We need a small wheeled telepresence robot for building sites, so a supervisor can look round, take stills and talk to the trades from the office. The first customer is an office fit-out firm. They also want it to carry a friendly child-size figure, at least half a metre tall, whose arms and fingers their people pose by hand and which then stay put. We'd build 50 a year, and I want the build cost under £6,000 each. We have a small assembly room, and the usual subcontractors nearby: foundries, moulders, machinists, sheet metal, printing, coating, electronics, plus the catalogues.

It works indoors in plaster dust, on rough slabs. It must drive at 0.5 m/s or better, run an 8-hour shift on a charge, climb and park on 10 degree ramps, and get over 20 mm thresholds. The base with its wheels has to fit in 400 x 550 mm to pass between pallets, and the figure with folded arms may be 450 wide. Keep it under 1.25 m tall for the van, with the middle of the screen at least 850 mm up. Two people lift it over stairs, so 20 kg at most. Anyone must be able to slap a stop button with 150 N without knocking it over, and it must then hold where it stands.

The screen is the customer's own ten-inch tablet, 250.6 x 174.1 x 7.5 mm. It has to charge in place, keep its keys and speakers usable, and come out without tools. There's often no site Wi-Fi, so it needs a mobile connection. Site people will service it with hex keys, and they shouldn't have to take the wheels off to get inside.

---

**What the site asks, in numbers**

I first allow 16 kg, but a piece-by-piece estimate comes to 17.8 kg. I use the heavier figure for loads: 175 N. Its centre of mass is estimated at 99 mm behind the drive axle and 283 mm up.

- Ramp: 175 N x sin 10° x 0.11 m / 2 = 1.7 N m a wheel.
- Threshold, drive wheel going forwards: at most 57 N x 63 mm = 3.6 N m.
- Shift: 44 W x 8 h = 352 Wh.

**1. Three points on the floor**

Two driven wheels and one trailing caster always touch a rough slab. I weigh two alternatives.

- A two-wheeled balancer falls when the stop cuts its power.
- A rigid base with casters fore and aft would be about 700 mm long against the 550 allowed. On a 20 mm step it would also lift the drive wheels, midway between, by 10 mm.

The price is that no wheel stands ahead of the axle, so the heavy things go to the back. The battery sits over the caster.

**2. Large wheels, a braked gearmotor each**

A 220 mm wheel at 2600 / 50 = 52 rpm runs at 0.6 m/s. The motor gives 0.11 N m x 50 x 0.7 = 3.85 N m; the gearhead is rated at 3 steady, and the current limit allows 5.4 peak. The spring-applied brake holds 0.04 x 50 = 2 N m at the wheel without power. A hand release through the floor lets the robot be pushed.

Braking or reversing lifts the caster at 175 x 99 / 283 = 61 N of thrust, or about 3.35 N m a wheel. The drive board therefore limits torque to 2.7 N m in those cases.

**3. The wheel's load stays out of the gearhead**

With the wheel on the gearhead's 8 mm shaft, and the gearhead right against the chassis wall, half the weight would act 37 mm from its face: 87 N x 37 mm = 3.2 N m, or 64 MPa before any jolt. Instead a 12 mm stainless axle runs in two 6001 bearings, with the wheel plane 15 mm beyond the middle of the outer one. The same load gives 8 MPa. An Oldham coupling takes up the error of the bent brackets. A felt ring outside the bearings faces the dust.

**4. Sheet metal, steel below and aluminium outside**

The 2 mm steel pan carries wheels, mast and caster bridge. Shell, side panels and hatch are aluminium for the lift: a side panel of about 0.08 m² weighs 0.3 kg in 1.5 mm aluminium and 0.9 kg in steel. At 50 a year, laser and brake need no tools of their own. Clinch nuts let the panels, the hatch and most units be screwed from one side. Speaker and gauge slip over clinched standoffs that end 1 mm short of their flanges' backs, so the screws press them to the front.

**5. The mast runs through the figure**

A mast behind the figure would come down over the caster's bay, where the pan has no floor. So a 40 x 2 aluminium tube passes up through torso and head, held by a foot on the pan and a bush under the deck. A 100 N shove at the screen gives about 66 N m at the bush; over 2,160 mm³ that is 31 MPa. The tablet and top-camera leads run inside. A long nylon plug keeps the bracket bolts from crushing the top.

**6. Arms that stay where they are put**

An arm of about 0.55 kg, centred 190 mm out, weighs on its shoulder with 1.0 N m. A rigid screw clamp loses its grip as the lining wears. I press the joints with disc springs instead. The pivot stack is squeezed 1.1 mm, so 0.1 mm of wear costs about a tenth of its force.

- Pivots: 0.3 x 650 N x 12.6 mm = 2.5 N m.
- Hinges: 0.3 x 660 N x 10 mm = 2.0 N m.

A grooved pin under a set screw turns each wrist. Spring pins hold the wrist flex and the 28 finger and thumb joints.

**7. The price aim decides how the figure is made**

Injection tools for the seven kinds of finger segment, at perhaps £3,000 each, would add £420 to each of the first 50 machines. Powder-printed PA12 needs none, so arms, hands, head and camera covers are printed. The torso would fill some 25 litres of build space, so it is rotationally moulded in PA6 with a 4 mm wall.

**8. A stop that is struck downward**

The button faces up on the centre line, 208 mm behind the axle. The caster touches the floor 214 to 286 mm behind the axle, as it swivels. With it turned aside, a downward blow lands up to 9 mm outside the support: 150 N x 9 mm = 1.4 N m, against 175 N x 61 mm = 10.7 N m from the weight. A lip stiffens the deck's edge there. The button opens a two-channel safety relay, which cuts the drives and sets the brakes; controller and video stay on.

**9. Power, boards and leads**

A 25.2 V, 441 Wh pack feeds a switch and an eight-way fuse block. Converters supply computer, router and tablet. Only like leads have the same kind of plug on the drive board. The hatch leads have slack, so it can stand off while they are unplugged.

**How the pieces are made**

- Laser and brake: pan, shell, panels, hatch, brackets, bridge and strap. The large blanks are brushed while flat, because they don't fit the tumbler.
- Laser only: trays, tablet plate, window, foam, felt and friction linings.
- Lathe: axles, hubs, housings, spacers, mast foot, deck bush, pivot plates, wrist pins.
- Sawn and drilled: mast and hinge pads.
- Rotational mould: torso.
- Board maker: drive board.
- Powder printing: head, arms, hands, fingers, tablet holder, covers. Finger pin holes are drilled afterwards, because their size sets the friction. Camera covers and their rails are tapped for the screws.
- Bought: gearmotors, couplings, bearings, wheels, caster, battery, electronics, pocket pulls, fasteners.

**Order of assembly and service**

1. Press nuts into the pan; fit mast foot, mast and gearmotors.
2. Build each bearing housing on the bench and bolt it in. Clamp the gearhead's coupling hub last, with 0.5 mm of float each side of the disc.
3. Slide in the two tray halves round the mast and screw on their units.
4. Fit the caster bridge, fuse bracket, relay and converters, then the battery and strap.
5. Build figure, stop and front units onto the shell; lower it over the mast.
6. Fit wheels, side panels, hatch, tablet and arms.

For service, the hatch opens onto the fuses. Once it is off, each side panel lifts off with its wheel in place.

**Check against the brief**

- Base 400 x 550: met, 362 over the axle end screws and 459 over the trailing caster. A folded hand reaches ahead of the wheels.
- Figure at least 500 tall and 450 wide at most: met, about 570 and 390.
- Height and screen: met, 1,110 mm against 1,250 at most and 976 against 850 at least.
- Mass 20 kg: about 17.8 kg by estimate, without the longer tail and the props; to be weighed.
- Speed: met, 0.6 m/s against 0.5.
- Shift: 441 / 44 = 10 h by calculation; to be tested. The units draw 39 W at full power, which leaves 5 W for driving and converter losses, so the 44 W has to be built up from a day's duty.
- Ramp of 10°: drives and brakes have the torque, 3 and 2 N m against 1.7; grip in dust is to be tested. Tail and props may bring it to 20 kg, and 196 N x sin 10° x 0.11 m / 2 = 1.9 N m, so the brakes' hold is to be tested at that weight. Standing still with arms folded it is stable, as a rear corner tips at an estimated 12° or more; braking on the ramp is to be tested. With both arms straight out behind it tips at 9°, so that pose misses. A stop in each shoulder must keep the arms from it.
- Threshold of 20 mm: forwards, the caster bears on the step with 175 x 99 / 219 = 79 N and needs 85 N of the 98 N available. That asks a grip of 85 / 96 = 0.9, which dust will hardly give, so it is missed. A larger wheel would swing into the channels that carry the bridge, so the 125 mm one must sit 80 mm further back, under a longer tail; the base is then 539 mm long. With an estimated 1 kg more there, the caster bears with 184 x 115 / 299 = 71 N and asks 76 / 113 = 0.67. The drive wheels themselves ask 63 / 90 = 0.7 on the step's edge, so the bite of their knobs is to be tested there, in dust. In reverse it is missed: the drive wheels need at least 47 N x 63 mm = 3.0 N m and the limit is 2.7. Near 3.35 the caster lifts, so we ask the buyer: may it turn on the spot and cross forwards?
- Stop: on a level floor, stability under a straight downward blow is met; a slanting one is to be tested. On a 10° ramp, with the caster turned aside and that rear corner downhill, it is missed: the blow's 150 N x 75 mm = 11 N m beats the weight's 175 N x 11 mm = 2 N m. Four rubber-shod props at the base's corners must catch it, after a slanting blow too; their reach within 400 x 550 and clearance over thresholds have to be worked out, in the 1.2 kg that the longer tail leaves. Strength of housing and deck at 150 N is to be tested. Afterwards the brakes hold it, as on the ramp. The button is only 384 mm up, behind the figure, and ISO 13850 advises 600 or more, so a higher place must be found and its tipping calculated.
- Arms and fingers stay put: shoulders and elbows hold 2.0 N m against 1.0 at most, with an assumed friction of 0.3. All the joints are to be tested.
- Tablet: fit, charging and speakers are met, with 0.6 mm of play at each end, 12 W against 10, and two windows 30 mm long. It comes out by hand. Pressing the keys through windows 6.5 mm high, and the catch's pull, are to be tested. At about 15 N that pull nearly tips the robot, 175 x 99 / 1,059 = 16 N, so the catch must be made softer.
- Looking, stills and talk: two 170° cameras, a microphone and a 3 W speaker are fitted. Both cameras face forwards, so the robot turns to look round. Their resolution has to be specified, and speech tried in site noise.
- Mobile connection: met, by the cellular router and deck antenna.
- Service: getting inside is met, with hex keys and the wheels left on. Nuts on speaker and gauge would need a spanner, and common tapping screws in the camera covers a screwdriver, so these and the camera boards have hex-socket screws. Hex keys alone are still missed: may spanners from 5.5 to 24 mm stay with the robot for antenna, buttons, charge socket, stop housing, deck bush and mast?
- Dust: felt rings guard the axle bearings from outside, but the body is vented; to be tested. The vents have no filter, so one must be added, and the heat inside worked out with it.
- Cost: not costed; quotes for all pieces and assembly have to be summed against £6,000. Printed and rotomoulded figure pieces, bent sheet and bought wheels serve it.

Known weak spot: with the brakes set, a forward push of 175 x 99 / 976 = 18 N at the screen tips the robot. Toward a rear corner, with the caster turned aside, 175 x 61 / 976 = 11 N is enough. The props must catch both falls, on a 10° ramp too.

**Open points**

The model that follows has none of these changes yet.

- Props, shoulder stops, the caster's new place, a higher stop button, a softer catch and a vent filter hold up its release. The stops' angle, and the longer tail's sheets and leads, have still to be worked out.
- So do the buyer's two answers.

design.py (build123d, millimetres) builds the pieces and their assembly, and ends with product, the parts list, where each made piece names the folder of its shop programs. Its other words: bodies: what moves as one, the first standing still; joins: how the copies of a body hold; joints: a tree, each at 0 in the pose drawn; holds_by: the pair that keeps a setting, or hand, or load; flexible: thin and springy; stops: copies that meet at the end of a range; rolls: how it runs on the floor; cables: drawn only; order: each copy with the way it comes from, and how far; show: about six seconds of the product at work; along: threaded on before the wire is fixed; yearly: how many are made in a year; spec: the ratings, loads, sizes and flows of such a product; drives: what moves each axis. Part 1 of 4:

FILE: design.py
"""Site telepresence robot: a two-wheeled base, a mast with tablet and cameras, and a display figure with hand-posed arms."""

import math
from bisect import bisect
from collections import Counter, namedtuple
from functools import cache
from itertools import accumulate

from build123d import *


# Stock
SHEET, SHEET_R = 2, 2.5  # chassis, shell and brackets, with their inside bend radius
PANEL, PANEL_R = 1.5, 1.5  # side panels, hatch and battery strap
BEND, PANEL_BEND = SHEET + SHEET_R, PANEL + PANEL_R  # outside radii
CLEAR = {2: 2.4, 3: 3.4, 4: 4.5, 5: 5.5, 6: 6.6}  # clearance holes, ISO 273
CLINCH_HOLE = {3: 4.2, 4: 5.4, 5: 6.4, 6: 8.7}
INSERT_HOLE = {3: 4, 4: 5.6}  # heat-set inserts, 4.6 and 6.3 over the knurl
STANDOFF_HOLE = 4.2
EDGE = 0.5  # lead-in chamfers
EDGE_BREAK = 0.3  # pan, shell, panels and hatch are too large to tumble: their blanks are brushed on both faces before bending

# Base
BASE_HALF, SKIRT_Z, DECK_Z = 127, 86, 320
FRONT_Y, LEAN = -70, 6
REAR_Y = 248
TAIL_Y, RAKE_ANGLE, HATCH_Z = 308, 50, 150  # the back runs out behind the deck, over battery and caster
RAKE_L = (TAIL_Y - REAR_Y - PANEL) / math.cos(math.radians(RAKE_ANGLE))
KNEE_Z = DECK_Z - RAKE_L * math.sin(math.radians(RAKE_ANGLE))
FRONT_LENGTH = (DECK_Z - SKIRT_Z) / math.cos(math.radians(LEAN))
BROW_Y = FRONT_Y + FRONT_LENGTH * math.sin(math.radians(LEAN))
SHELL_FLANGE, FLANGE_HOLE = 23, 14
DECK_LIP, DECK_LIP_HALF = 13, 115  # stiffens the deck's back edge under the stop button
SLOT_W, SLOT_H, SLOT_V = 158, 22, 106  # V: up the front from its lower edge
FRONT_SCREWS = [(x, v) for x in (-92, 92) for v in (27, 45)]
GRILLE_AT, GRILLE_D, GRILLE_SLOT, GRILLE_PITCH, GRILLE_SLOTS, GRILLE_ANGLE = (-84, 190), 54, 3, 6.5, 8, -12
GAUGE_AT, GAUGE_W, GAUGE_H, BUTTON_AT, MIC_AT = (83, 187), 46, 14, (98, 162), (0, 143)
POD_W, POD_DEPTH, POD_TOP, POD_KNEE, POD_FOOT, POD_LENS_V = 90, 25, 235, 187, 147, 211
POD_TOE = 2  # the sloping underside ends in a square land, not in a feather edge
CASE_WALL = 2.5  # printed housings
RAIL, RAIL_PITCH = (9, 38, 14), 24  # each camera's cover is screwed from the sides to two rails
RAIL_PLAY = 0.5  # beside each rail: cover and rails stray 0.25 each, and a rail floats 0.2 on its screws
COVER_SCREW_H, POD_COVER_SCREWS, TOP_COVER_SCREWS = 10.5, (0,), (-15, 15)
SPEAKER_PITCH, GAUGE_PITCH = 48, 58
UNIT_STANDOFF, UNIT_WASHER_T = 4, 0.5  # speaker and gauge slip over standoffs in the front, and are screwed from inside
WINDOW_W, WINDOW_H = SLOT_W + 16, SLOT_H + 16
HATCH_SCREWS, RAKE_SCREWS = ([(x, v) for x in (-116, 116)] for v in (185, -25))
SWITCH_AT, JACK_AT = (-70, -18), (70, -18)  # on the rake, out of the way of walls
ANTENNA_AT, ANTENNA_D, ANTENNA_H, ANTENNA_STUD = (45, 152), 60, 22, 14  # on the deck behind the figure
STOP_BOX_Y, STOP_BOX_SIZE, STOP_TOP, STOP_FLANGE, STOP_STUD_PITCH = 208, (56, 80, 42), 3.5, 4, (36, 92)  # on the deck behind the figure
STOP_AT, RESET_AT, STOP_PORT, STOP_LEAD_H = (0, 18), (0, -20), (0, -26), 12  # the stop is on the centre line and is struck downward, between wheels and caster
PULL_AT, PULL_CUT, PULL_DEPTH = (100, 273), (112, 38), 18  # a pocket pull in each side, in line with the centre of mass
PULL_RIM, PULL_WALL, PULL_BARB = 5, 2, 0.5
SWITCH_CUT = (19.2, 12.9)  # panel cut-out of a 21 x 15 rocker switch
VENT_L, VENT_W, VENT_PITCH, VENT_ROWS, VENT_Z = 60, 4, 10, 5, 212

# Chassis
PAN_Z, PAN_FRONT_TOP, PAN_FRONT_HALF, PAN_WALL_Y = 82, 56, 120, (-38, 299)
FLOOR_Z = PAN_Z + SHEET
PAN_PANEL_SCREWS = [(122, 130), (270, 120)]  # like those in the shell, clear of the wheel
CASTER_Y, CASTER_HEIGHT, CASTER_TRAIL, CASTER_WHEEL_D, CASTER_PITCH = 250, 155, 36, 125, (80, 60)
BAY_HALF, BAY_Y, BAY_R = 102, 150, 30  # the caster swings between the pan's walls, which are folded into channels there
BRIDGE_HALF, BRIDGE_Y, BRIDGE_LIP = 124, 146, 20
BRIDGE_SCREWS = [(x, y - CASTER_Y) for x in (-112, 112) for y in (166, 284)]
BATTERY, BATTERY_PLAY, STRIP = (160, 100, 80), 2, (36, 10, 3)  # foam strips take up the play
PAD_T, PAD_FITTED, PAD_W, PAD_L, PAD_X = 12, 8, 24, 64, 62  # the foam is squeezed by a third
STRAP_W, STRAP_FOOT, STRAP_H = 40, 20, 2 * PAD_FITTED + BATTERY[2] + PANEL
STRAP_SCREWS = [(x, y) for x in (-92, 92) for y in (-11, 11)]
FUSE_BRACKET_W, FUSE_BRACKET_H, FUSE_BRACKET_FOOT, FUSE_WINDOW = 80, 148, 24, (52, 34)
FUSE_BRACKET_SCREWS = [(x, -15) for x in (-25, 25)]
TRAY_HALF, TRAY_Y, TRAY_RISE = 118, (-58, 144), 50
TRAY_Z = FLOOR_Z + TRAY_RISE
TRAY_POSTS = [(s * x, y) for s in (1, -1) for x, y in ((36, -51), (110, -51), (32, 136), (112, 137))]
TRAY_SEAM, TRAY_GAP = [(-29, TRAY_Y[0]), (-29, 18), (0, 18), (0, TRAY_Y[1])], 1  # each half lifts out past the mast
TRAY_PORTS, PORT_D = [(95, 131), (-95, 131)], 18  # every cable port takes the same bushing
BOARD_AT, BOARD_W, BOARD_L, BOARD_T, BOARD_RISE = (-76, 62), 80, 110, 1.6, 10
BOARD_HOLES = [(x, y) for x in (-35, 35) for y in (-50, 50)]
BOARD_PLUGS = {"supply": (10, 47), "right motor": (31, 24), "left motor": (31, 4), "right encoder": (33, -16), "left encoder": (33, -33), "link": (-8, 47), "logic": (-22, 47),
               "brake feed": (-34, 37), "right brake": (-34, 24), "left brake": (-34, 10)}
# Bought units: place, size, and the pitch of the screws that hold their flanges from above
SCANNER = ((0, -24), (50, 50, 70), (42, 42))
COMPUTER = ((79, 73), (74, 92, 34), (66, 84))
ROUTER = ((80, -11), (74, 70, 25), (66, 62))
AMPLIFIER = ((-80, -26), (56, 40, 18), (48, 0))
RELAY = ((-73, -76), (54, 44, 50), (46, 0))  # these three on the caster bridge
CONVERTER = ((73, -87), (54, 22, 40), (46, 0))
CHARGER = ((73, -64), (54, 22, 40), (46, 0))
FUSE_BLOCK = ((0, 124), (72, 44, 24), (64, 0))  # above the battery, facing the hatch
UNIT_FOOT = 2.5

# Wheels
WHEEL_D, TYRE_W, TRACK = 220, 30, 324
AXLE_Z = WHEEL_D / 2
LUGS, LUG_H, LUG_SHARE, LUG_ROWS = 64, 3.5, 0.62, 3
RIM_D, RIM_W, RIM_WALL, RIM_WEB, RIM_RIBS = 198, 28, 3, 4, 6
BEAD_W, BEAD_H = 10, 2

# Drive
AXLE_D, BEARING_D, BEARING_W = 12, 28, 8  # ball bearing 6001
BEARING_SEAT_D = 12.01  # m6
SPACER_W, INNER_SPACER_D, OUTER_SPACER_BORE = 6, 16, 24
CIRCLIP_GROOVE_D, CIRCLIP_GROOVE_W, CIRCLIP_T = 29.4, 1.3, 1.2  # DIN 472, 28 x 1.2
HOUSING_PILOT_D, HOUSING_D, HOUSING_FLANGE_D, HOUSING_FLANGE, HOUSING_LIP, HOUSING_CIRCLE = 32, 36, 58, 6, 4, 48
HOUSING_PLAY = 0.3  # of the pilot in the chassis wall
BEARING_START = 2  # from the chassis wall outward
BEARING_END = BEARING_START + 2 * BEARING_W + SPACER_W
HUB_START = BEARING_END + SPACER_W
HUB_D, HUB_FLANGE_D, HUB_BOSS, HUB_FLANGE, HUB_L, HUB_CIRCLE = 24, 56, 4, 6, 18, 42
KEY_W, KEY_L, KEYWAY_DEPTH, HUB_KEYWAY = 4, 14, 2.5, 7.8  # DIN 6885 A
AXLE_END = HUB_START + HUB_L - 0.5
AXLE_SEAT_D, AXLE_TAP, AXLE_SHOULDER = 11.97, 14, -3.5
# An Oldham coupling takes up 1 mm and 2 degrees between gearhead and axle, so the wheel's load stays in the axle's own bearings.
COUPLING_D, COUPLING_HUB, COUPLING_DISC, TENON_W, TENON_H, COUPLING_SCREW = 30, 11.5, 10, 9, 3.5, 10
COUPLING_FLOAT = 0.5  # on each side of the disc; the gearhead's hub is clamped last, against feelers, which takes out the 0.85 that bends and screw holes stray
AXLE_START = AXLE_SHOULDER - COUPLING_HUB
MOTOR_D, MOTOR_L, MOTOR_PILOT_D, MOTOR_CIRCLE = 42, 138, 25, 35  # 42 mm right-angle planetary gearhead; its motor lies toward the back
MOTOR_SHAFT_D, MOTOR_SHAFT_L, MOTOR_FLAT = 8, 20, 3.5
MOTOR_FACE = AXLE_START - COUPLING_DISC - 2 * COUPLING_FLOAT - MOTOR_SHAFT_L
# Each brake has a hand release: a cam ring with a detent at both ends, whose lever hangs through the floor behind the wheel.
LEVER_AT, LEVER_W, LEVER_T, LEVER_REACH, LEVER_RING_BORE, LEVER_THROW, LEVER_SLOT = 111, 8, 6, 48, 35, 30, (34, 12)
MOTOR_BRACKET_W, MOTOR_BRACKET_FOOT, MOTOR_BRACKET_TOP = 78, 38, 22
MOTOR_BRACKET_SCREWS = [(x, y) for x in (15, 29) for y in (-30, 30)]
END_WASHER_D, END_WASHER_T, FELT_T, FELT_BORE = 22, 3, 3, 15

# Mast
MAST_Y, MAST_D, MAST_WALL, MAST_TOP = 68, 40, 2, 990
FOOT_D, FOOT_T, FOOT_CIRCLE, SOCKET_D, SOCKET_AF, FOOT_H, FOOT_BOLT, FOOT_SLIT, FOOT_SLIT_DEPTH = 78, 6, 64, 50, 47, 44, 33, 6, 22
FOOT_BORE, FOOT_DRAIN = 40.2, 25
MAST_Z = FLOOR_Z + FOOT_T
MAST_PORT_Z, MAST_BOLT_Z = 232, (932, 968)
BUSH_FLANGE_D, BUSH_FLANGE, BUSH_D, BUSH_L, BUSH_BORE, BUSH_CIRCLE = 72, 5, 48, 16, 40.5, 60
CAP_RIM, CAP_L, CAP_PLAY, CAP_WAY_W, CAP_WAY_Y = 3, 72, 0.3, 9, 12

# Tablet and top camera
TABLET_Y = 16  # the plate's lower edge stands 5 clear of the head, which rises as the nylon torso takes up damp
TABLET_Z, TABLET_TILT = 976, 17
TABLET, TABLET_R, SCREEN = (250.6, 174.1, 7.5), 10, (210, 157)  # ten-inch tablet
POWER_KEY_V, VOLUME_KEYS_X, TABLET_KEY = 67, (-99, -88), (9.5, 2.4, 0.5)
HOLDER_WALL, HOLDER_BACK, HOLDER_LIP = 2.6, 3, 2.2
HOLDER_PLAY, HOLDER_HEADROOM = 0.6, 0.8  # at each end, and under the rigid top corners; the print strays 0.5
HOLDER_PITCH, HOLDER_RIB, HOLDER_BOSS_D = (110, 124), (220, 4, 3), 10  # the holder stands on a rib, clear of the plate's screw heads
HOOK_BARB, CATCH_BARB = 2.5, 1.4
LEAF_W, LEAF_L, LEAF_SLIT, CLIP_AT = 8, 40, 2, (110, -20)
TOP_GAP, BOTTOM_GAP, PLUG_GAP, THUMB_TAB = (35, 87), 104, 16, (11, 17)
KEY_WINDOW, SPEAKER_WINDOW = 22, (14, 44)
PLATE_W, PLATE_TOP, PLATE_BOTTOM = 276, 91, -103
HOLDER_REAR = -TABLET[2] - HOLDER_BACK
PLATE_FRONT = HOLDER_REAR - HOLDER_RIB[2]
PLATE_BACK = PLATE_FRONT - SHEET
MOUNT_PITCH, BRACKET_L, BRACKET_FLANGE = 75, 96, 27
TOP_CAMERA_W, TOP_CAMERA_H, TOP_CAMERA_DEPTH, TOP_CAMERA_V = 72, 46, 20, 116
CAMERA_BOARD, CAMERA_PITCH, CAMERA_STAND, LENS_D, CAMERA_SOCKET = 32, 28, 11, 15, -8  # 32 mm board camera, M12 lens

# Figure
FIGURE_AT, FIGURE_TURN, HEAD_TURN, SHELL_WALL = (8, 60), -10, -10, 4
TORSO_ROWS = [  # height, half width, front, back, fullness
    (0, 113, -106, 58, 2.4), (28, 110, -106, 58, 2.4), (72, 102, -103, 55, 2.4), (115, 98, -97, 55, 2.4), (170, 104, -90, 64, 2.5),
    (215, 116, -81, 73, 2.5), (250, 139, -69, 76, 2.5), (285, 160, -53, 72, 2.4), (308, 153, -40, 64, 2.2), (326, 116, -33, 60, 2.1),
    (343, 76, -30, 57, 2), (360, 54, -31, 54, 2), (385, 43, -34, 48, 2), (410, 40, -34, 46, 2), (445, 38, -32, 44, 2), (484, 36, -30, 42, 2)]
NECK_Y, NECK_TOP, NECK_D = 6, TORSO_ROWS[-1][0], 2 * TORSO_ROWS[-1][1]
HEAD_ROWS = [(0, 66, -64, 64, 2), (177, 66, -64, 64, 2)]  # an egg, from chin to crown
CHIN_AT, HEAD_TILT, CHIN_DOME, CROWN_DOME, HEAD_WALL = (-84, 411), 36, 116, 58, 3
HOLLOWS, HOLLOW_BLEND = [(308, 30, 2), (79, 40, 1.2)], 40  # throat and navel: height, radius, depth; shallow, so that the shrinking shell leaves its mould
TORSO_R = 6  # round the flat faces
TORSO_SCREWS, MAST_WAY = [(x, y) for x in (-70, 70) for y in (-58, -20, 18)], 42
TORSO_DOWELS, DOWEL, DOWEL_HOLE = [(-88, -20), (88, -20)], (4, 10), 3.9  # line the hip up with the deck
SHOULDER_AT, SHOULDER_DROOP, SHOULDER_FORWARD = (165, 10, 265), 12, 10
SHOULDER_FLARE, SHOULDER_R, ELBOW_R, UPPER_ARM, FOREARM, ARM_WALL = 35, 29, 21, 185, 185, 3.5
ARM_R, WRIST_R, ELBOW_RIM = 23, 17, 15
LIFT_RANGE, BEND_RANGE, FLEX_RANGE, CURL_RANGE = 90, 120, 45, 70  # swing, swivel and wrist turn all round
ARM_POSE = {  # swing, lift, swivel, bend, wrist, flex
    "left": (47, 2, 66, 92, -136, 9), "right": (44, 12, 46, 68, -71, 21)}

# Hands, from the centre of the wrist's ball: the palm faces +y, and the right hand's thumb is toward +x
WRIST_BALL_R, HEEL, HAND_LEAN = 16, 9, 13
PALM_ROWS = [(-3, -16, 16, -10, 10, 2), (3, -20, 22, -15, 15, 2), (16, -25, 27, -16, 15.5, 2.3), (34, -27, 28, -14, 13, 2.8), (47, -28, 28, -11, 10.5, 3.2), (59, -28, 28, -8, 8, 3.5)]
FINGER_PITCH, KNUCKLES = 13.6, [(14, 60, 3), (-14, 58, -4)]  # each pair of fingers is on one pin: across, along, splay
THUMB_AT, THUMB_SPREAD, THUMB_TILT, THUMB_TURN, THENAR = (15, 6, -14), 27, 23, 55, (28, 11.5, 7.6)
BONES = {  # length, radius at the root and at the end
    "Finger root": (22, 6.2, 5.9), "Long finger root": (25, 6.2, 5.9), "Short finger root": (16, 6.2, 5.9), "Finger middle": (17, 5.9, 5.5), "Finger tip": (16, 5.5, 5.1),
    "Thumb root": (18, 7.6, 7.2), "Thumb tip": (17, 7.2, 6.6)}
DIGITS = {"index": ("Finger root", "Finger middle", "Finger tip"), "middle finger": ("Long finger root", "Finger middle", "Finger tip"),
          "ring finger": ("Finger root", "Finger middle", "Finger tip"), "little finger": ("Short finger root", "Finger middle", "Finger tip"), "thumb": ("Thumb root", "Thumb tip")}
HAND_POSE = {"left": (22, 22, 22, 22, 14), "right": (29, 28, 27, 20, 32)}  # the curl of each digit's joints
KNUCKLE_R, KNUCKLE_PLAY, FINGER_TONGUE, FINGER_SLOT = 3.6, 0.4, 4, 4.5
FINGER_PIN, KNUCKLE_PIN, FLEX_PIN = (2, 10), (2, 26), (3, 26)  # spring pins ISO 8752, tight in both eyes
PIN_PRESS = 0.1  # of the 0.3 by which a free spring pin is over its hole's size

# Friction joints of the arms
# A straight arm weighs on its shoulder with 1.0 N m. With a friction of 0.3 the pivots slip at 2.5 N m, the hinges at 2.0.
DISC_T, PRINT_PLAY, BOLT_D, SPRING_D, SPRING_BORE = 1, 0.3, 6, 12.5, 6.2  # disc springs DIN 2093 A 12.5, in series
# A hinge's screw draws the tongue's lining straight onto one cheek of the ball, so there is no lash; the pad slides in the other cheek.
TONGUE_R, TONGUE_T, CRANK, HINGE_DISC_D, HINGE_DISC_BORE, DISC_RECESS = 13.5, 12, 1.5, 24, 16, 0.5
HINGE_PAD_AF, HINGE_PAD_T, HINGE_STACK, NUT_SEAT = 10, 4, 3.1, 9.5  # four springs: 4 when free, 660 N
SLOT_HALF, HINGE_SEAT = TONGUE_T / 2 + DISC_T - DISC_RECESS, TONGUE_T / 2 + HINGE_PAD_T
# A pivot's shoulder screw is tightened to 2 N m against the plate; the ball turns on it, and drags it with 0.4 N m at most.
BALL_FACE, PIVOT_D, PIVOT_T, PIVOT_CIRCLE, SPIGOT_D = 27, 34, 4, 24, 16
PILOT_HOLE, PILOT_D, PILOT_L = 12, 11.7, 5
PIVOT_SCREW_L, PIVOT_THREAD, PIVOT_STACK, PIVOT_WASHER_T = 10, 8, 3.9, 1  # five springs: 5 when free, 650 N
PIVOT_FACE = BALL_FACE + DISC_T
PIVOT_SEAT = PIVOT_FACE - PIVOT_SCREW_L + PIVOT_STACK + PIVOT_WASHER_T
SHOULDER_FACE = PIVOT_FACE + PIVOT_T
CAP_D, CAP_T, CAP_BARB, CAP_BARB_H = 14, 3, 0.3, 1.2
WRIST_PIN_D, WRIST_PIN_IN, WRIST_PIN_OUT, WRIST_GROOVE_AT, WRIST_GROOVE_D, WRIST_GROOVE_W = 10, 5, 36, 26, 7, 4.3  # from the ball's centre
WRIST_INSERT_R = 12


def circle_of(d, count, start=0):
    return [(d / 2 * math.cos(a), d / 2 * math.sin(a)) for a in (math.radians(start + 360 * k / count) for k in range(count))]


def grid(w, l, at=(0, 0)):
    return sorted({(at[0] + i * w / 2, at[1] + j * l / 2) for i in (-1, 1) for j in (-1, 1)})


def shifted(points, x, y):
    return [(u + x, v + y) for u, v in points]


def spots(frame, points, z=0):
    return [frame * Pos(x, y, z) for x, y in points]


# Frames. z of a face's frame points out of the robot.
FLIP = Rot(180, 0, 0)
SIDES = {"left": 1, "right": -1}  # the robot's own left is +x
FRONT = Pos(0, FRONT_Y, SKIRT_Z) * Rot(90 - LEAN, 0, 0)
REAR = Pos(0, TAIL_Y, 0) * Rot(0, 0, 180) * Rot(90, 0, 0)
RAKE = Pos(0, REAR_Y + PANEL, DECK_Z) * Rot(0, 0, 180) * Rot(RAKE_ANGLE, 0, 0)
DECK, UNDERSIDE, FLOOR = Pos(0, 0, DECK_Z), Pos(0, 0, PAN_Z), Pos(0, 0, FLOOR_Z)
DRIVES = [Rot(0, 0, turn) * Pos(BASE_HALF, 0, AXLE_Z) * Rot(0, 0, 90) * Rot(90, 0, 0) for turn in (0, 180)]  # y up
MOTOR_FEET = [Rot(0, 0, turn) * Pos(BASE_HALF + MOTOR_FACE, 0, FLOOR_Z) for turn in (0, 180)]
LEVER_POINTS = [(s * (BASE_HALF + MOTOR_FACE - MOTOR_D / 2), LEVER_AT) for s in SIDES.values()]
TRAY, CASTER = Pos(0, 0, TRAY_Z), Pos(0, CASTER_Y, CASTER_HEIGHT)
TRAY_TOP, SHELF = TRAY * Pos(0, 0, SHEET), CASTER * Pos(0, 0, SHEET)
FUSE_FOOT = SHELF * Pos(0, -BATTERY[1] / 2 - BATTERY_PLAY, 0)
FUSE_FACE = Rot(0, 0, 180) * Rot(90, 0, 0)  # the back of the fuse bracket, seen from its foot
BOARD = Pos(*BOARD_AT, TRAY_Z + BOARD_RISE)
FOOT = Pos(0, MAST_Y, FLOOR_Z)
SCREEN_FRAME = Pos(0, TABLET_Y, TABLET_Z) * Rot(90 - TABLET_TILT, 0, 0)
TOP_CAMERA = SCREEN_FRAME * Pos(0, TOP_CAMERA_V, PLATE_FRONT)
STOP_BOX = DECK * Pos(-STOP_AT[1], STOP_BOX_Y, 0) * Rot(0, 0, -90)
FIGURE = Pos(*FIGURE_AT, DECK_Z) * Rot(0, 0, FIGURE_TURN)
HEAD = FIGURE * Pos(0, NECK_Y, 0) * Rot(0, 0, HEAD_TURN)


def seen_from(frame, point):
    """A point of the robot in a frame's own coordinates."""
    return (frame.inverse() * Pos(*point)).position


def shoulder_frame(s):
    """On the torso, at the ball's centre: z into the torso, x down."""
    x, y, z = SHOULDER_AT
    return Pos(s * x, y, z) * Rot(0, 0, 90 + s * (90 - SHOULDER_FORWARD)) * Rot(0, 90 - SHOULDER_DROOP, 0)


def arm_frames(side):
    """Each link hangs along its -z, and hinges about its y, but the hand about its x."""
    s, (swing, lift, swivel, bend, wrist, flex) = SIDES[side], ARM_POSE[side]
    f = {"shoulder seat": FIGURE * shoulder_frame(s)}
    f["shoulder"] = f["shoulder seat"] * Rot(0, 0, s * swing)
    f["upper arm"] = f["shoulder"] * Rot(0, lift - LIFT_RANGE, 0)
    f["elbow seat"] = f["upper arm"] * Pos(0, 0, -UPPER_ARM) * Rot(0, 0, s * 90)
    f["elbow"] = f["elbow seat"] * Rot(0, 0, -s * swivel)
    f["forearm"] = f["elbow"] * Rot(0, -bend, 0)
    f["wrist seat"] = f["forearm"] * Pos(0, 0, -FOREARM - HEEL)
    f["wrist"] = f["wrist seat"] * Rot(0, 0, wrist)
    f["hand"] = f["wrist"] * Rot(flex, 0, 0)
    return f


def palm_frames(t):
    """The palm, the two knuckle pins and the root of each digit, in a hand whose thumb is toward t * x. A digit hangs along its -z, and curls about its x."""
    palm = Rot(0, t * HAND_LEAN, 0)
    pins = [palm * Pos(t * across, 0, -reach) * Rot(0, -t * splay, 0) for across, reach, splay in KNUCKLES]
    x, y, z = THUMB_AT
    thumb = palm * Pos(t * x, y, z) * Rot(0, -t * THUMB_SPREAD, 0) * Rot(THUMB_TILT, 0, 0) * Rot(0, 0, t * THUMB_TURN) * Pos(0, 0, -THENAR[0])
    return palm, pins, [pin * Pos(t * k * FINGER_PITCH / 2, 0, 0) for pin in pins for k in (1, -1)] + [thumb]


Segment = namedtuple("Segment", "side digit name bone copy at curl on fork pin")  # on, fork: the body and the piece that it hinges in


def segments():
    out, count = [], Counter()

    def another(name, sharing=1):
        count[name] += 1
        return f"{name}-{math.ceil(count[name] / sharing)}"

    for side, s in SIDES.items():
        for (digit, bones), root, curl in zip(DIGITS.items(), palm_frames(-s)[2], HAND_POSE[side]):
            at, on, fork = ARMS[side]["hand"] * root, f"{side} hand", f"{side.title()} hand-1"
            for k, bone in enumerate(bones):
                pin = another("Finger pin") if k or digit == "thumb" else another("Knuckle pin", 2)
                out.append(last := Segment(side, digit, f"{side} {digit} {k + 1}", bone, another(bone), at * Rot(curl, 0, 0), curl, on, fork, pin))
                at, on, fork = last.at * Pos(0, 0, -BONES[bone][0]), last.name, last.copy
    return out


ARMS = {side: arm_frames(side) for side in SIDES}
SEGMENTS = segments()
HOUSING_SCREWS, HUB_SCREWS, MOTOR_SCREWS = circle_of(HOUSING_CIRCLE, 3, 90), circle_of(HUB_CIRCLE, 4, 45), circle_of(MOTOR_CIRCLE, 4, 45)
FOOT_SCREWS, BUSH_STUDS, PIVOT_SCREWS = circle_of(FOOT_CIRCLE, 4, 45), circle_of(BUSH_CIRCLE, 3, 90), circle_of(PIVOT_CIRCLE, 4, 45)
SPEAKER_SCREWS, GAUGE_SCREWS = grid(SPEAKER_PITCH, SPEAKER_PITCH, GRILLE_AT), grid(GAUGE_PITCH, 0, GAUGE_AT)
CAMERA_SCREWS, MOUNT_SCREWS, CASTER_SCREWS = grid(CAMERA_PITCH, CAMERA_PITCH), grid(MOUNT_PITCH, MOUNT_PITCH), grid(*CASTER_PITCH)
LEFT_UNIT_SCREWS, RIGHT_UNIT_SCREWS, SHELF_UNIT_SCREWS, FUSE_SCREWS = (
    [p for at, _, feet in units for p in grid(*feet, at)] for units in ((SCANNER, COMPUTER, ROUTER), (AMPLIFIER,), (RELAY, CONVERTER, CHARGER), (FUSE_BLOCK,)))
POD_RAILS, TOP_RAILS = (grid(w - 2 * (CASE_WALL + RAIL_PLAY) - RAIL[0], 0, (0, v)) for w, v in ((POD_W, POD_LENS_V), (TOP_CAMERA_W, 0)))
POD_SCREWS, TOP_CAMERA_SCREWS = ([p for at in rails for p in grid(0, RAIL_PITCH, at)] for rails in (POD_RAILS, TOP_RAILS))
STOP_STUDS, HOLDER_SCREWS = grid(*STOP_STUD_PITCH), grid(*HOLDER_PITCH)
FIGURE_SCREWS, FIGURE_DOWELS = ([tuple(at.position)[:2] for at in spots(FIGURE, points)] for points in (TORSO_SCREWS, TORSO_DOWELS))
SHELL_PANEL_SCREWS = [tuple((FRONT * Pos(0, v, -FLANGE_HOLE)).position)[1:] for v in (138, 200)] + [(y, DECK_Z - FLANGE_HOLE) for y in (40, 205)]


# ---------------------------------------------------------------- sketches and features that pieces share

def half_section(points):
    """A turned piece's outline, (radius, z), to be revolved about z."""
    with BuildSketch(Plane.XZ) as sketch:
        Polygon(*points, align=None)
    return sketch.sketch


def discs(frame, points, d):
    with BuildSketch(Plane(frame)) as sketch:
        with Locations(*points):
            Circle(d / 2)
    return sketch.sketch


def pad(frame, w, l, r=0, at=(0, 0)):
    with BuildSketch(Plane(frame)) as sketch:
        with Locations(at):
            RectangleRounded(w, l, r) if r else Rectangle(w, l)
    return sketch.sketch


def outline(frame, points, r=0):
    with BuildSketch(Plane(frame)) as sketch:
        Polygon(*points, align=None)
        if r:
            fillet(sketch.vertices(), r)
    return sketch.sketch


def hexagon(af, z=0):
    with BuildSketch(Plane.XY.offset(z)) as sketch:
        RegularPolygon(af / 2, 6, major_radius=False)
    return sketch.sketch


def holes(frame, points, d, depth):
    """Holes from the frame's face inward, along its -z."""
    extrude(discs(frame, points, d), amount=depth, dir=-Plane(frame).z_dir, mode=Mode.SUBTRACT)


def pocket(frame, sketch, depth):
    extrude(sketch, amount=depth, dir=-Plane(frame).z_dir, mode=Mode.SUBTRACT)


def boss(frame, sketch, height):
    extrude(sketch, amount=height, dir=Plane(frame).z_dir)


def flange(start, end, out, up, angle, leg, t=SHEET, r=SHEET_R):
    """Bends a flange from the edge start-end of a sheet's outer face: it leaves along out, turns toward up, and runs on for leg."""
    a = math.radians(angle)
    arc = lambda radius, b: Vector(radius * math.sin(b), r + t - radius * math.cos(b))
    way = Vector(math.cos(a), math.sin(a)) * leg
    with BuildSketch(Plane(start, x_dir=out, z_dir=Vector(out).cross(Vector(up)))) as section:
        with BuildLine():
            ThreePointArc(arc(r + t, 0), arc(r + t, a / 2), arc(r + t, a))
            Polyline(arc(r + t, a), arc(r + t, a) + way, arc(r, a) + way, arc(r, a))
            ThreePointArc(arc(r, a), arc(r, a / 2), arc(r, 0))
            Line(arc(r, 0), arc(r + t, 0))
        make_face()
    run = Vector(end) - Vector(start)
    extrude(section.sketch, amount=run.length, dir=run.normalized())


def break_edges(sheet, thickness, edge, where=lambda at: True):
    """Breaks a sheet's cut edges on both faces. With an edge of 0 they stay square, as the laser leaves them."""
    faces = {}
    for face in sheet.faces():
        for e in face.edges():
            faces.setdefault(e, []).append(face)
    square = lambda e, a, b: abs(a.normal_at(e @ 0.5).dot(b.normal_at(e @ 0.5))) < 0.5
    if edge:
        chamfer([e for e, pair in faces.items() if not e.is_closed and abs(e.length - thickness) > 1e-4 and square(e, *pair) and where(e.center())], edge)


def side_frame(x):
    """Looks at the robot from +x: its x is the robot's y, its y the robot's z."""
    return Pos(x, 0, 0) * Rot(0, 0, 90) * Rot(90, 0, 0)


def ring_profile(bore, d, length, edge=0.0):
    r, ro = bore / 2, d / 2
    if not edge:
        return [(r, 0), (ro, 0), (ro, length), (r, length)]
    return [(r, 0), (ro - edge, 0), (ro, edge), (ro, length - edge), (ro - edge, length), (r, length)]


# ---------------------------------------------------------------- sculpted bodies

def cross_section(x, y0, y1, z0, z1, n):
    """The outline across X at x. n: 2 an ellipse, 3 full, 6 nearly square."""
    y, half, mid, edges = (y0 + y1) / 2, (y1 - y0) / 2, (z0 + z1) / 2, []
    for high in (z1 - mid, z0 - mid):
        turns = [k * math.pi / 400 for k in range(401)]
        rise = [abs(math.sin(t)) ** (2 / n) if 0 < k < 400 else 0 for k, t in enumerate(turns)]
        fine = [Vector(x, y + half * math.copysign(abs(math.cos(t)) ** (2 / n), math.cos(t)), mid + high * r) for t, r in zip(turns, rise)]
        run = [0, *accumulate((b - a).length for a, b in zip(fine, fine[1:]))]
        steps = [(bisect(run, s := run[-1] * k / 12) - 1, s) for k in range(1, 12)]
        points = [fine[0], *(fine[i] + (fine[i + 1] - fine[i]) * ((s - run[i]) / (run[i + 1] - run[i])) for i, s in steps), fine[-1]]
        ways = [Vector(0, 0, way * high).normalized() * (run[-1] / 12) for way in (1, -1)]
        edges.append(Edge.make_spline(points, ways, parameters=list(range(13)), scale=False))
    return Wire(edges)


def dome(row, depth, full):
    """Rows that close an end over depth. full: 2 an ellipse, more a blunter end."""
    x, y0, y1, z0, z1, n = row
    y, z = (y0 + y1) / 2, (z0 + z1) / 2
    return [(x + depth * (1 - (1 - f * f) ** (1 / full)), y + (y0 - y) * f, y + (y1 - y) * f, z + (z0 - z) * f, z + (z1 - z) * f, n)
            for f in (0.06, 0.2, 0.3, 0.4, 0.5, 0.6, 0.7, 0.8, 0.87, 0.93, 0.97, 0.99, 1)]


def even(rows, count):
    """Rows at even steps, on curves that pass through the given ones and never overshoot them."""
    steps = [math.hypot(b[0] - a[0], max(abs(v - u) for u, v in zip(a[1:5], b[1:5]))) for a, b in zip(rows, rows[1:])]
    rates = [[(v - u) / h for u, v in zip(a, b)] for a, b, h in zip(rows, rows[1:], steps)]
    slopes = [rates[0], *([2 * p * q / (p + q) if p * q > 0 else 0 for p, q in zip(a, b)] for a, b in zip(rates, rates[1:])), rates[-1]]
    out = []
    for i in range(count):
        s, k = i * sum(steps) / (count - 1), 0
        while k < len(steps) - 1 and s > steps[k]:
            s, k = s - steps[k], k + 1
        t, h = s / steps[k], steps[k]
        out.append([(1 + 2 * t) * (1 - t) ** 2 * a + t * (1 - t) ** 2 * h * p + t * t * (3 - 2 * t) * b + t * t * (t - 1) * h * q
                    for a, b, p, q in zip(rows[k], rows[k + 1], slopes[k], slopes[k + 1])])
    return out


def body(rows, at, wall=0.0, start=0, end=0, count=24):
    """A smooth solid along the plane's x through rows (x, y0, y1, z0, z1, n). start, end: depth of a dome there. With wall: the room inside."""
    if wall:
        near = lambda k: (rows[max(k - 1, 0)], rows[min(k + 1, len(rows) - 1)])
        slope = lambda k, i: (near(k)[1][i] - near(k)[0][i]) / (near(k)[1][0] - near(k)[0][0])
        rows = [(r[0], *(r[i] + wall * math.hypot(1, slope(k, i)) * (1 if i % 2 else -1) for i in range(1, 5)), r[5]) for k, r in enumerate(rows)]
    for way, depth, full in ((1, start, 2.3), (-1, end, 2)):
        first, rest = (rows[0], rows[1:]) if way > 0 else (rows[-1], rows[-2::-1])
        first = (first[0] + way * (wall if depth else -bool(wall)), *first[1:])
        rows = ((dome(first, way * (depth - wall), full) if depth else [first]) + rest)[::way]
    return Solid.make_loft([at * cross_section(*r) for r in even(rows, count)])


def lining(upright, wall, count=36):
    """The room in an upright body whose wall is the same everywhere: a loft through its surface, set back along the normal."""
    skins, sections = upright.faces().filter_by(GeomType.BSPLINE), []
    for v in (k / (count - 1) for k in range(count)):
        front, back = ([skin.position_at(k / 16, v) - skin.normal_at(k / 16, v) * wall for k in range(17)] for skin in skins)
        back[0], back[-1] = front[-1], front[0]
        if v in (0, 1):
            front, back = ([Vector(p.X, p.Y, skins[0].position_at(0, v).Z) for p in half] for half in (front, back))
        way = Vector(0, front[1].Y - front[0].Y, 0)
        sections.append(Wire([Edge.make_spline(half, [way * s, way * -s], parameters=list(range(17)), scale=False) for half, s in ((front, 1), (back, -1))]))
    return Solid.make_loft(sections)


def symmetric(rows):
    return [(h, -half, half, -back, -front, n) for h, half, front, back, n in rows]


UPRIGHT = Plane(x_dir=(0, 0, 1), z_dir=(0, -1, 0), origin=(0, 0, 0))


# ---------------------------------------------------------------- base: laser-cut and bent sheet, in the robot's frame

SLOPE, INWARD = Plane(FRONT).y_dir, -Plane(FRONT).z_dir
BROW_SETBACK = BEND * math.tan(math.radians(45 - LEAN / 2))


def make_shell(edge=EDGE_BREAK):
    """Front and deck in one, with a flange at each side of both, and a lip at the back."""
    flat = BASE_HALF - BEND
    top, deck_start = FRONT_LENGTH - BROW_SETBACK, BROW_Y + BROW_SETBACK
    on_front = lambda x, v: (FRONT * Pos(x, v, 0)).position
    with BuildSketch(Plane(FRONT * Pos(*GRILLE_AT) * Rot(0, 0, GRILLE_ANGLE))) as grille:
        for k in range(GRILLE_SLOTS):
            v = (k - (GRILLE_SLOTS - 1) / 2) * GRILLE_PITCH
            with Locations((0, v)):
                SlotOverall(round(2 * math.sqrt(GRILLE_D ** 2 / 4 - v ** 2)), GRILLE_SLOT)
    with BuildPart() as shell:
        boss(FRONT * FLIP, outline(FRONT, [(-flat, 0), (flat, 0), (flat, top - 1), (flat - 1, top - 1), (flat - 1, top), (1 - flat, top), (1 - flat, top - 1), (-flat, top - 1)]), SHEET)
        flange(on_front(1 - flat, top), on_front(flat - 1, top), SLOPE, INWARD, 90 - LEAN, REAR_Y - BEND - deck_start)
        flange(*((s * DECK_LIP_HALF, REAR_Y - BEND, DECK_Z) for s in (-1, 1)), (0, 1, 0), (0, 0, -1), 90, DECK_LIP - BEND)
        for s in (-1, 1):
            ends = [(s * flat, y, DECK_Z) for y in (deck_start + 1, REAR_Y - 6)]
            boss(DECK * FLIP, outline(DECK, [(s * (flat - 1), ends[0][1]), ends[0][:2], ends[1][:2], (s * (flat - 1), ends[1][1])]), SHEET)
            flange(*ends, (s, 0, 0), (0, 0, -1), 90, SHELL_FLANGE - BEND)
            flange(on_front(s * flat, 0), on_front(s * flat, top - 1), (s, 0, 0), INWARD, 90, SHELL_FLANGE - BEND)
            mitre = side_frame(s * (BASE_HALF - SHEET / 2)) * Pos(deck_start, DECK_Z - BEND) * Rot(0, 0, -45 - LEAN / 2)
            extrude(outline(mitre, [(0, -0.4), (40, -0.4), (40, 0.4), (0, 0.4)]), amount=SHEET, both=True, mode=Mode.SUBTRACT)
            extrude(discs(side_frame(s * BASE_HALF), SHELL_PANEL_SCREWS, CLINCH_HOLE[4]), amount=SHEET, both=True, mode=Mode.SUBTRACT)
        pocket(FRONT, pad(FRONT, SLOT_W, SLOT_H, 1, (0, SLOT_V)), SHEET)
        pocket(FRONT, pad(FRONT, GAUGE_W, GAUGE_H, 1, GAUGE_AT), SHEET)
        pocket(FRONT, grille.sketch, SHEET)
        break_edges(shell, SHEET, edge, lambda at: at.Y < REAR_Y - BEND + 1)  # the lip faces the hatch
        for points, d in ((FRONT_SCREWS, CLEAR[5]), (POD_SCREWS, CLEAR[3]), ([(0, POD_LENS_V + CAMERA_SOCKET)], PORT_D), ([BUTTON_AT], 8.2), ([MIC_AT], 2.5), (SPEAKER_SCREWS + GAUGE_SCREWS, STANDOFF_HOLE)):
            holes(FRONT, points, d, SHEET)
        for points, d in (([(0, MAST_Y)], MAST_WAY), (shifted(BUSH_STUDS, 0, MAST_Y), 4), (FIGURE_SCREWS, CLEAR[4]), (FIGURE_DOWELS, DOWEL[0] + PRINT_PLAY), ([ANTENNA_AT], 16.2)):
            holes(DECK, points, d, SHEET)
        for points, d in ((STOP_STUDS, 3), ([STOP_PORT], PORT_D)):
            holes(STOP_BOX, points, d, SHEET)
    return shell.part


def make_pan(edge=EDGE_BREAK):
    flat, (y0, y1) = BASE_HALF - BEND, PAN_WALL_Y
    skin = FRONT * Pos(0, 0, -SHEET)  # the front wall lies against the shell
    setback = BEND * math.tan(math.radians(45 + LEAN / 2))
    corner_v = (PAN_Z - skin.position.Z) / SLOPE.Z
    front, fold, ledge = (skin * Pos(0, corner_v, 0)).position.Y + setback, CASTER_HEIGHT - BEND, BRIDGE_Y + BEND + 1
    right = [(PAN_FRONT_HALF, front), (PAN_FRONT_HALF, y0), (flat, y0), (flat, y1)]
    with BuildPart() as pan:
        boss(UNDERSIDE, outline(UNDERSIDE, right + [(-x, y) for x, y in right[::-1]]), SHEET)
        pocket(FLOOR, pad(FLOOR, 2 * BAY_HALF, 2 * (y1 - BAY_Y), BAY_R, (0, y1)), SHEET)
        flange((-PAN_FRONT_HALF, front, PAN_Z), (PAN_FRONT_HALF, front, PAN_Z), (0, -1, 0), (0, 0, 1), 90 + LEAN, PAN_FRONT_TOP - corner_v - setback)
        for s, drive in zip((1, -1), DRIVES):
            flange((s * flat, y0, PAN_Z), (s * flat, y1, PAN_Z), (s, 0, 0), (0, 0, 1), 90, fold - PAN_Z - BEND)
            flange((s * BASE_HALF, ledge, fold), (s * BASE_HALF, y1, fold), (0, 0, 1), (-s, 0, 0), 90, flat - BAY_HALF)
            extrude(outline(side_frame(s * BASE_HALF), [(y0, fold - 1), (ledge, fold - 1), (ledge, fold), (y0, fold)]), amount=SHEET, both=True, mode=Mode.SUBTRACT)
            holes(drive, [(0, 0)], HOUSING_PILOT_D + HOUSING_PLAY, SHEET)
            holes(drive, HOUSING_SCREWS, CLINCH_HOLE[5], SHEET)
            extrude(discs(side_frame(s * BASE_HALF), PAN_PANEL_SCREWS, CLINCH_HOLE[4]), amount=SHEET, both=True, mode=Mode.SUBTRACT)
        holes(skin, FRONT_SCREWS, CLINCH_HOLE[5], SHEET)
        for foot in MOTOR_FEET:
            holes(foot, MOTOR_BRACKET_SCREWS, CLEAR[5], SHEET)
        holes(CASTER, BRIDGE_SCREWS, CLINCH_HOLE[5], SHEET)
        holes(FOOT, FOOT_SCREWS, CLEAR[5], SHEET)
        holes(FLOOR, TRAY_POSTS, CLEAR[4], SHEET)
        for at in LEVER_POINTS:
            pocket(FLOOR, pad(FLOOR, *LEVER_SLOT, 2, at), SHEET)
        break_edges(pan, SHEET, edge)
    return pan.part


def make_left_panel(edge=EDGE_BREAK):
    """Its notch is open below, so it lifts off the bearing housing with the wheel in place."""
    x, inset, top = BASE_HALF + PANEL, PANEL + PANEL_BEND, DECK_Z - 1
    face, back, notch = side_frame(x), TAIL_Y - inset, HOUSING_FLANGE_D + 2
    raked = lambda v, relief=0: tuple((RAKE * Pos(0, v, -inset - relief)).position)[1:]
    knee_v = inset * math.tan(math.radians(45 - RAKE_ANGLE / 2)) - RAKE_L
    upright, rake = [(back, HATCH_Z), (back, raked(knee_v)[1] - 1)], [raked(knee_v + 1), raked(-6)]
    with BuildPart() as panel:
        boss(face * FLIP, outline(face, [(FRONT_Y + 1, SKIRT_Z), (back - 1, SKIRT_Z), (back - 1, HATCH_Z), *upright, *rake, raked(-6, 1), (raked(3, 1)[0], top), (BROW_Y + 1, top)]), PANEL)
        for (start, end), frame, screws in ((upright, REAR, HATCH_SCREWS), (rake, RAKE, RAKE_SCREWS)):
            flange((x, *start), (x, *end), Plane(frame).z_dir, (-1, 0, 0), 90, 19, PANEL, PANEL_R)
            holes(frame * Pos(0, 0, -PANEL), screws, CLINCH_HOLE[4], PANEL)
        holes(face, [(0, AXLE_Z)], notch, PANEL)
        pocket(face, pad(face, notch, notch, 0, (0, AXLE_Z - notch / 2)), PANEL)
        break_edges(panel, PANEL, edge, lambda at: abs(at.Z - KNEE_Z) > 8)  # the relief between the flanges lies under the hatch
        holes(face, SHELL_PANEL_SCREWS + PAN_PANEL_SCREWS, CLEAR[4], PANEL)
        pocket(face, pad(face, *PULL_CUT, 4, PULL_AT), PANEL)
    return panel.part


def make_right_panel(edge=EDGE_BREAK):
    with BuildPart() as panel:
        add(mirror(make_left_panel(edge), about=Plane.YZ, mode=Mode.PRIVATE))
    return panel.part


def make_hatch(edge=EDGE_BREAK):
    setback = PANEL_BEND * math.tan(math.radians(45 - RAKE_ANGLE / 2))
    high = KNEE_Z - setback
    with BuildSketch(Plane(REAR)) as vents:
        with Locations((0, VENT_Z)):
            with GridLocations(VENT_L + 15, VENT_PITCH, 3, VENT_ROWS):
                SlotOverall(VENT_L, VENT_W)
    with BuildPart() as hatch:
        boss(REAR * FLIP, pad(REAR, 2 * BASE_HALF, high - HATCH_Z, 0, (0, (high + HATCH_Z) / 2)), PANEL)
        fillet(hatch.edges().filter_by(Axis.Y).group_by(Axis.Z)[0], 2)
        flange((-BASE_HALF, TAIL_Y, high), (BASE_HALF, TAIL_Y, high), (0, 0, 1), (0, -1, 0), 90 - RAKE_ANGLE, RAKE_L - setback, PANEL, PANEL_R)
        pocket(REAR, vents.sketch, PANEL)
        break_edges(hatch, PANEL, edge)
        pocket(RAKE, pad(RAKE, *SWITCH_CUT, 0, SWITCH_AT), PANEL)
        for frame, points, d in ((REAR, HATCH_SCREWS, CLEAR[4]), (RAKE, RAKE_SCREWS, CLEAR[4]), (RAKE, [JACK_AT], 8.2)):
            holes(frame, points, d, PANEL)
    return hatch.part


def make_motor_bracket():
    """Origin under the gearhead's face, on the floor of the pan; the foot lies under the coupling."""
    half, rise = MOTOR_BRACKET_W / 2, AXLE_Z - FLOOR_Z
    face = side_frame(SHEET) * Pos(0, rise, 0)
    with BuildPart() as bracket:
        boss(Pos(), outline(Pos(), [(BEND, -half), (MOTOR_BRACKET_FOOT, -half), (MOTOR_BRACKET_FOOT, half), (BEND, half)]), SHEET)
        flange((BEND, -half, 0), (BEND, half, 0), (-1, 0, 0), (0, 0, 1), 90, rise + MOTOR_BRACKET_TOP - BEND)
        fillet(bracket.edges().filter_by(Axis.X).group_by(Axis.Z)[-1], 10)
        fillet(bracket.edges().filter_by(Axis.Z).group_by(Axis.X)[-1], 5)
        holes(face, [(0, 0)], MOTOR_PILOT_D + 0.3, SHEET)
        holes(face, MOTOR_SCREWS, CLEAR[4], SHEET)
        holes(Pos(0, 0, SHEET), MOTOR_BRACKET_SCREWS, CLINCH_HOLE[5], SHEET)
    return bracket.part


def hat(half, width, height, foot, t, r):
    """Legs and feet of a top-hat bracket that stands on z = 0; half is to the legs' outer faces."""
    bend = t + r
    for s in (-1, 1):
        flange((s * (half - bend), -width / 2, height), (s * (half - bend), width / 2, height), (s, 0, 0), (0, 0, -1), 90, height - 2 * bend, t, r)
        flange((s * (half - t), -width / 2, bend), (s * (half - t), width / 2, bend), (0, 0, -1), (s, 0, 0), 90, foot - r, t, r)

def make_bridge():
    """A shelf across the pan's channels: the caster below, the battery above against its lip, and a wall in front that shuts the caster's bay."""
    top, half = Pos(0, 0, SHEET), BRIDGE_HALF
    front, rear = BRIDGE_Y - CASTER_Y + BEND, BATTERY[1] / 2 + BATTERY_PLAY - SHEET_R
    with BuildPart() as bridge:
        boss(Pos(), outline(Pos(), [(-half, front), (half, front), (half, rear), (-half, rear)]), SHEET)
        flange((-half, front, SHEET), (half, front, SHEET), (0, -1, 0), (0, 0, -1), 90, CASTER_HEIGHT - SHEET_R - FLOOR_Z - 0.5)
        flange((-half, rear, 0), (half, rear, 0), (0, 1, 0), (0, 0, 1), 90, BRIDGE_LIP - BEND)
        ends = bridge.edges().filter_by(Axis.Y).group_by(Axis.Z)
        fillet(ends[0] + ends[-1], 4)
        for points, d in ((CASTER_SCREWS, CLINCH_HOLE[6]), (STRAP_SCREWS, CLINCH_HOLE[4]), (SHELF_UNIT_SCREWS, CLINCH_HOLE[3]), (BRIDGE_SCREWS, CLEAR[5])):
            holes(top, points, d, SHEET)
        holes(CASTER.inverse() * FUSE_FOOT, FUSE_BRACKET_SCREWS, CLINCH_HOLE[4], SHEET)
    return bridge.part


def make_fuse_bracket():
    """Stops the battery in front, and holds the fuse block above it, whose terminals look through the window."""
    half = FUSE_BRACKET_W / 2
    with BuildPart() as bracket:
        boss(Pos(), outline(Pos(), [(-half, -FUSE_BRACKET_FOOT), (half, -FUSE_BRACKET_FOOT), (half, -BEND), (-half, -BEND)]), SHEET)
        flange((-half, -BEND, 0), (half, -BEND, 0), (0, 1, 0), (0, 0, 1), 90, FUSE_BRACKET_H - BEND)
        fillet(bracket.edges().filter_by(Axis.Y).group_by(Axis.Z)[-1], 5)
        fillet(bracket.edges().filter_by(Axis.Z).group_by(Axis.Y)[0], 5)
        pocket(FUSE_FACE, pad(FUSE_FACE, *FUSE_WINDOW, 2, FUSE_BLOCK[0]), SHEET)
        holes(FUSE_FACE, FUSE_SCREWS, CLINCH_HOLE[3], SHEET)
        holes(Pos(0, 0, SHEET), FUSE_BRACKET_SCREWS, CLEAR[4], SHEET)
    return bracket.part


def make_battery_strap():
    half, top = BATTERY[0] / 2 + BATTERY_PLAY + PANEL, Pos(0, 0, STRAP_H)
    with BuildPart() as strap:
        boss(top * FLIP, pad(top, 2 * (half - PANEL_BEND), STRAP_W), PANEL)
        hat(half, STRAP_W, STRAP_H, STRAP_FOOT, PANEL, PANEL_R)
        holes(Pos(0, 0, PANEL), STRAP_SCREWS, CLEAR[4], PANEL)
    return strap.part


def make_battery_pad():
    with BuildPart() as cushion:
        extrude(pad(Pos(), PAD_W, PAD_L, 3), amount=PAD_T)
    return cushion.part


def make_battery_strip():
    with BuildPart() as strip:
        extrude(pad(Pos(), *STRIP[:2], 2), amount=STRIP[2])
    return strip.part


def tray_half(side):
    s, k, top = SIDES[side], list(SIDES).index(side), Pos(0, 0, SHEET)
    seam = [(x + s * TRAY_GAP / 2, y - s * TRAY_GAP / 2 * (y not in TRAY_Y)) for x, y in TRAY_SEAM]
    with BuildPart() as tray:
        extrude(outline(Pos(), seam + [(s * TRAY_HALF, y) for y in TRAY_Y[::-1]], 3), amount=SHEET, dir=(0, 0, 1))
        for points, d in ((TRAY_POSTS[4 * k:4 * k + 4], CLEAR[4]), ((LEFT_UNIT_SCREWS, RIGHT_UNIT_SCREWS)[k], CLINCH_HOLE[3]), ([TRAY_PORTS[k]], PORT_D), ([(0, MAST_Y)], MAST_D + 4)):
            holes(top, points, d, SHEET)
        if side == "right":
            holes(top, shifted(BOARD_HOLES, *BOARD_AT), STANDOFF_HOLE, SHEET)
    return tray.part


def make_left_tray():
    return tray_half("left")


def make_right_tray():
    return tray_half("right")


def make_drive_board():
    with BuildPart() as board:
        extrude(pad(Pos(), BOARD_W, BOARD_L), amount=BOARD_T)
        holes(Pos(0, 0, BOARD_T), BOARD_HOLES, 3.2, BOARD_T)
    return board.part


def make_scanner_window():
    """Black acrylic that passes infrared."""
    with BuildPart() as window:
        extrude(pad(Pos(), WINDOW_W, WINDOW_H, 3), amount=SHEET)
    return window.part


def camera_mount(face, lens):
    """Lens hole and four posts for a board camera, behind a housing's face."""
    inside = face * Pos(*lens, -CASE_WALL) * FLIP
    holes(face, [lens], LENS_D + 0.4, CASE_WALL)
    boss(inside, discs(inside, CAMERA_SCREWS, 5.5), CAMERA_STAND - CASE_WALL)
    holes(face * Pos(*lens, -CAMERA_STAND) * FLIP, CAMERA_SCREWS, 2, 7)  # M2


def make_camera_pod():
    """In the frame of the front."""
    side = Plane.YZ
    skin = [(POD_FOOT, 0), (POD_TOP, 0), (POD_TOP - POD_DEPTH * math.tan(math.radians(LEAN)), POD_DEPTH), (POD_KNEE, POD_DEPTH), (POD_FOOT, POD_TOE)]
    room = [(POD_FOOT + 3.5, 0), (POD_TOP - 3, 0), (POD_TOP - 5, POD_DEPTH - CASE_WALL), (POD_KNEE + 1, POD_DEPTH - CASE_WALL), (POD_FOOT + 3.5, 1)]
    with BuildPart() as pod:
        extrude(outline(side.location, skin), amount=POD_W / 2, both=True)
        fillet(pod.edges().filter_by(lambda e: e.center().Z > 0.1), 1.5)
        extrude(outline(side.location, room), amount=POD_W / 2 - CASE_WALL, both=True, mode=Mode.SUBTRACT)
        holes(side_frame(POD_W / 2), [(POD_LENS_V + v, COVER_SCREW_H) for v in POD_COVER_SCREWS], CLEAR[3], POD_W)
        camera_mount(Pos(0, 0, POD_DEPTH), (0, POD_LENS_V))
    return pod.part


def make_cover_rail():
    w, l, h = RAIL
    with BuildPart() as rail:
        extrude(pad(Pos(), w, l, 1), amount=h)
        chamfer(rail.faces().sort_by(Axis.Z)[-1].edges(), 0.8)
        holes(FLIP, grid(0, RAIL_PITCH), INSERT_HOLE[3], 7.5)
        holes(side_frame(w / 2), [(v, COVER_SCREW_H) for v in POD_COVER_SCREWS + TOP_COVER_SCREWS], 3, w)  # M3
    return rail.part


# ---------------------------------------------------------------- wheels and their drives: z outward along the axle

def make_tyre():
    root, half = WHEEL_D / 2 - LUG_H, TYRE_W / 2
    seat = RIM_D / 2
    with BuildPart() as tyre:
        with BuildSketch(Plane.XZ):
            with BuildLine():
                crown = [(WHEEL_D / 2 - 3, -half), (WHEEL_D / 2, 0), (WHEEL_D / 2 - 3, half)]
                ThreePointArc(*crown)
                Polyline(crown[2], (seat, half), (seat, BEAD_W / 2), (seat - BEAD_H, BEAD_W / 2), (seat - BEAD_H, -BEAD_W / 2), (seat, -BEAD_W / 2), (seat, -half), crown[0])
            make_face()
        revolve(axis=Axis.Z)
        for row in range(LUG_ROWS):  # rows of knobs, half a pitch apart
            with BuildSketch(Plane.XY.offset(row * TYRE_W / LUG_ROWS - half)) as gaps:
                with PolarLocations(root + 2, LUGS, start_angle=(-1) ** row * 90 / LUGS):
                    Rectangle(6, round(math.pi * WHEEL_D / LUGS * (1 - LUG_SHARE), 1))
            extrude(gaps.sketch, amount=TYRE_W / LUG_ROWS, mode=Mode.SUBTRACT)
    return tyre.part


WEB_Z = BASE_HALF + HUB_START + HUB_BOSS + HUB_FLANGE - TRACK / 2


def make_rim():
    r, half, inner, bore = RIM_D / 2, RIM_W / 2, RIM_D / 2 - RIM_WALL - BEAD_H, HUB_D / 2 + 0.15
    with BuildPart() as rim:
        revolve(half_section([(bore, WEB_Z), (inner, WEB_Z), (inner, -half), (r - 1, -half), (r, 1 - half), (r, -BEAD_W / 2), (r - BEAD_H, -BEAD_W / 2), (r - BEAD_H, BEAD_W / 2), (r, BEAD_W / 2),
                              (r, half - 1), (r - 1, half), (inner, half), (inner, WEB_Z + RIM_WEB), (bore, WEB_Z + RIM_WEB)]), Axis.Z)
        with BuildPart(mode=Mode.PRIVATE) as rib:
            extrude(half_section([(HUB_FLANGE_D / 2 + 3, WEB_Z + 1), (HUB_FLANGE_D / 2 + 3, WEB_Z - 2), (inner + 1, 3 - half), (inner + 1, WEB_Z + 1)]), amount=2, both=True)
        with PolarLocations(0, RIM_RIBS):
            add(rib.part)
        holes(Pos(0, 0, WEB_Z + RIM_WEB), HUB_SCREWS, CLEAR[5], RIM_WEB)
    return rim.part


HUB_OUTSIDE = [(HUB_D / 2 - EDGE, 0), (HUB_D / 2, EDGE), (HUB_D / 2, HUB_BOSS), (HUB_FLANGE_D / 2 - EDGE, HUB_BOSS), (HUB_FLANGE_D / 2, HUB_BOSS + EDGE),
               (HUB_FLANGE_D / 2, HUB_BOSS + HUB_FLANGE - EDGE), (HUB_FLANGE_D / 2 - EDGE, HUB_BOSS + HUB_FLANGE), (HUB_D / 2, HUB_BOSS + HUB_FLANGE), (HUB_D / 2, HUB_L - EDGE), (HUB_D / 2 - EDGE, HUB_L)]


def make_hub():
    r = AXLE_D / 2
    with BuildPart() as hub:
        revolve(half_section([(r, EDGE), (r + EDGE, 0), *HUB_OUTSIDE, (r, HUB_L)]), Axis.Z)
        holes(Pos(0, 0, HUB_BOSS + HUB_FLANGE), HUB_SCREWS, 5, HUB_FLANGE)  # M5
        extrude(pad(Pos(), HUB_KEYWAY, KEY_W, 0, (HUB_KEYWAY / 2, 0)), amount=HUB_L, mode=Mode.SUBTRACT)
    return hub.part


HOUSING_END = BEARING_END + HOUSING_LIP
HOUSING_OUTSIDE = [(HOUSING_PILOT_D / 2 - EDGE, -SHEET), (HOUSING_PILOT_D / 2, EDGE - SHEET), (HOUSING_PILOT_D / 2, 0), (HOUSING_FLANGE_D / 2, 0), (HOUSING_FLANGE_D / 2, HOUSING_FLANGE - EDGE),
                   (HOUSING_FLANGE_D / 2 - EDGE, HOUSING_FLANGE), (HOUSING_D / 2, HOUSING_FLANGE), (HOUSING_D / 2, HOUSING_END - EDGE), (HOUSING_D / 2 - EDGE, HOUSING_END)]
HOUSING_INSIDE = [(BEARING_D / 2 + EDGE, -SHEET), (BEARING_D / 2, EDGE - SHEET), (BEARING_D / 2, BEARING_END), (OUTER_SPACER_BORE / 2, BEARING_END), (OUTER_SPACER_BORE / 2, HOUSING_END)]
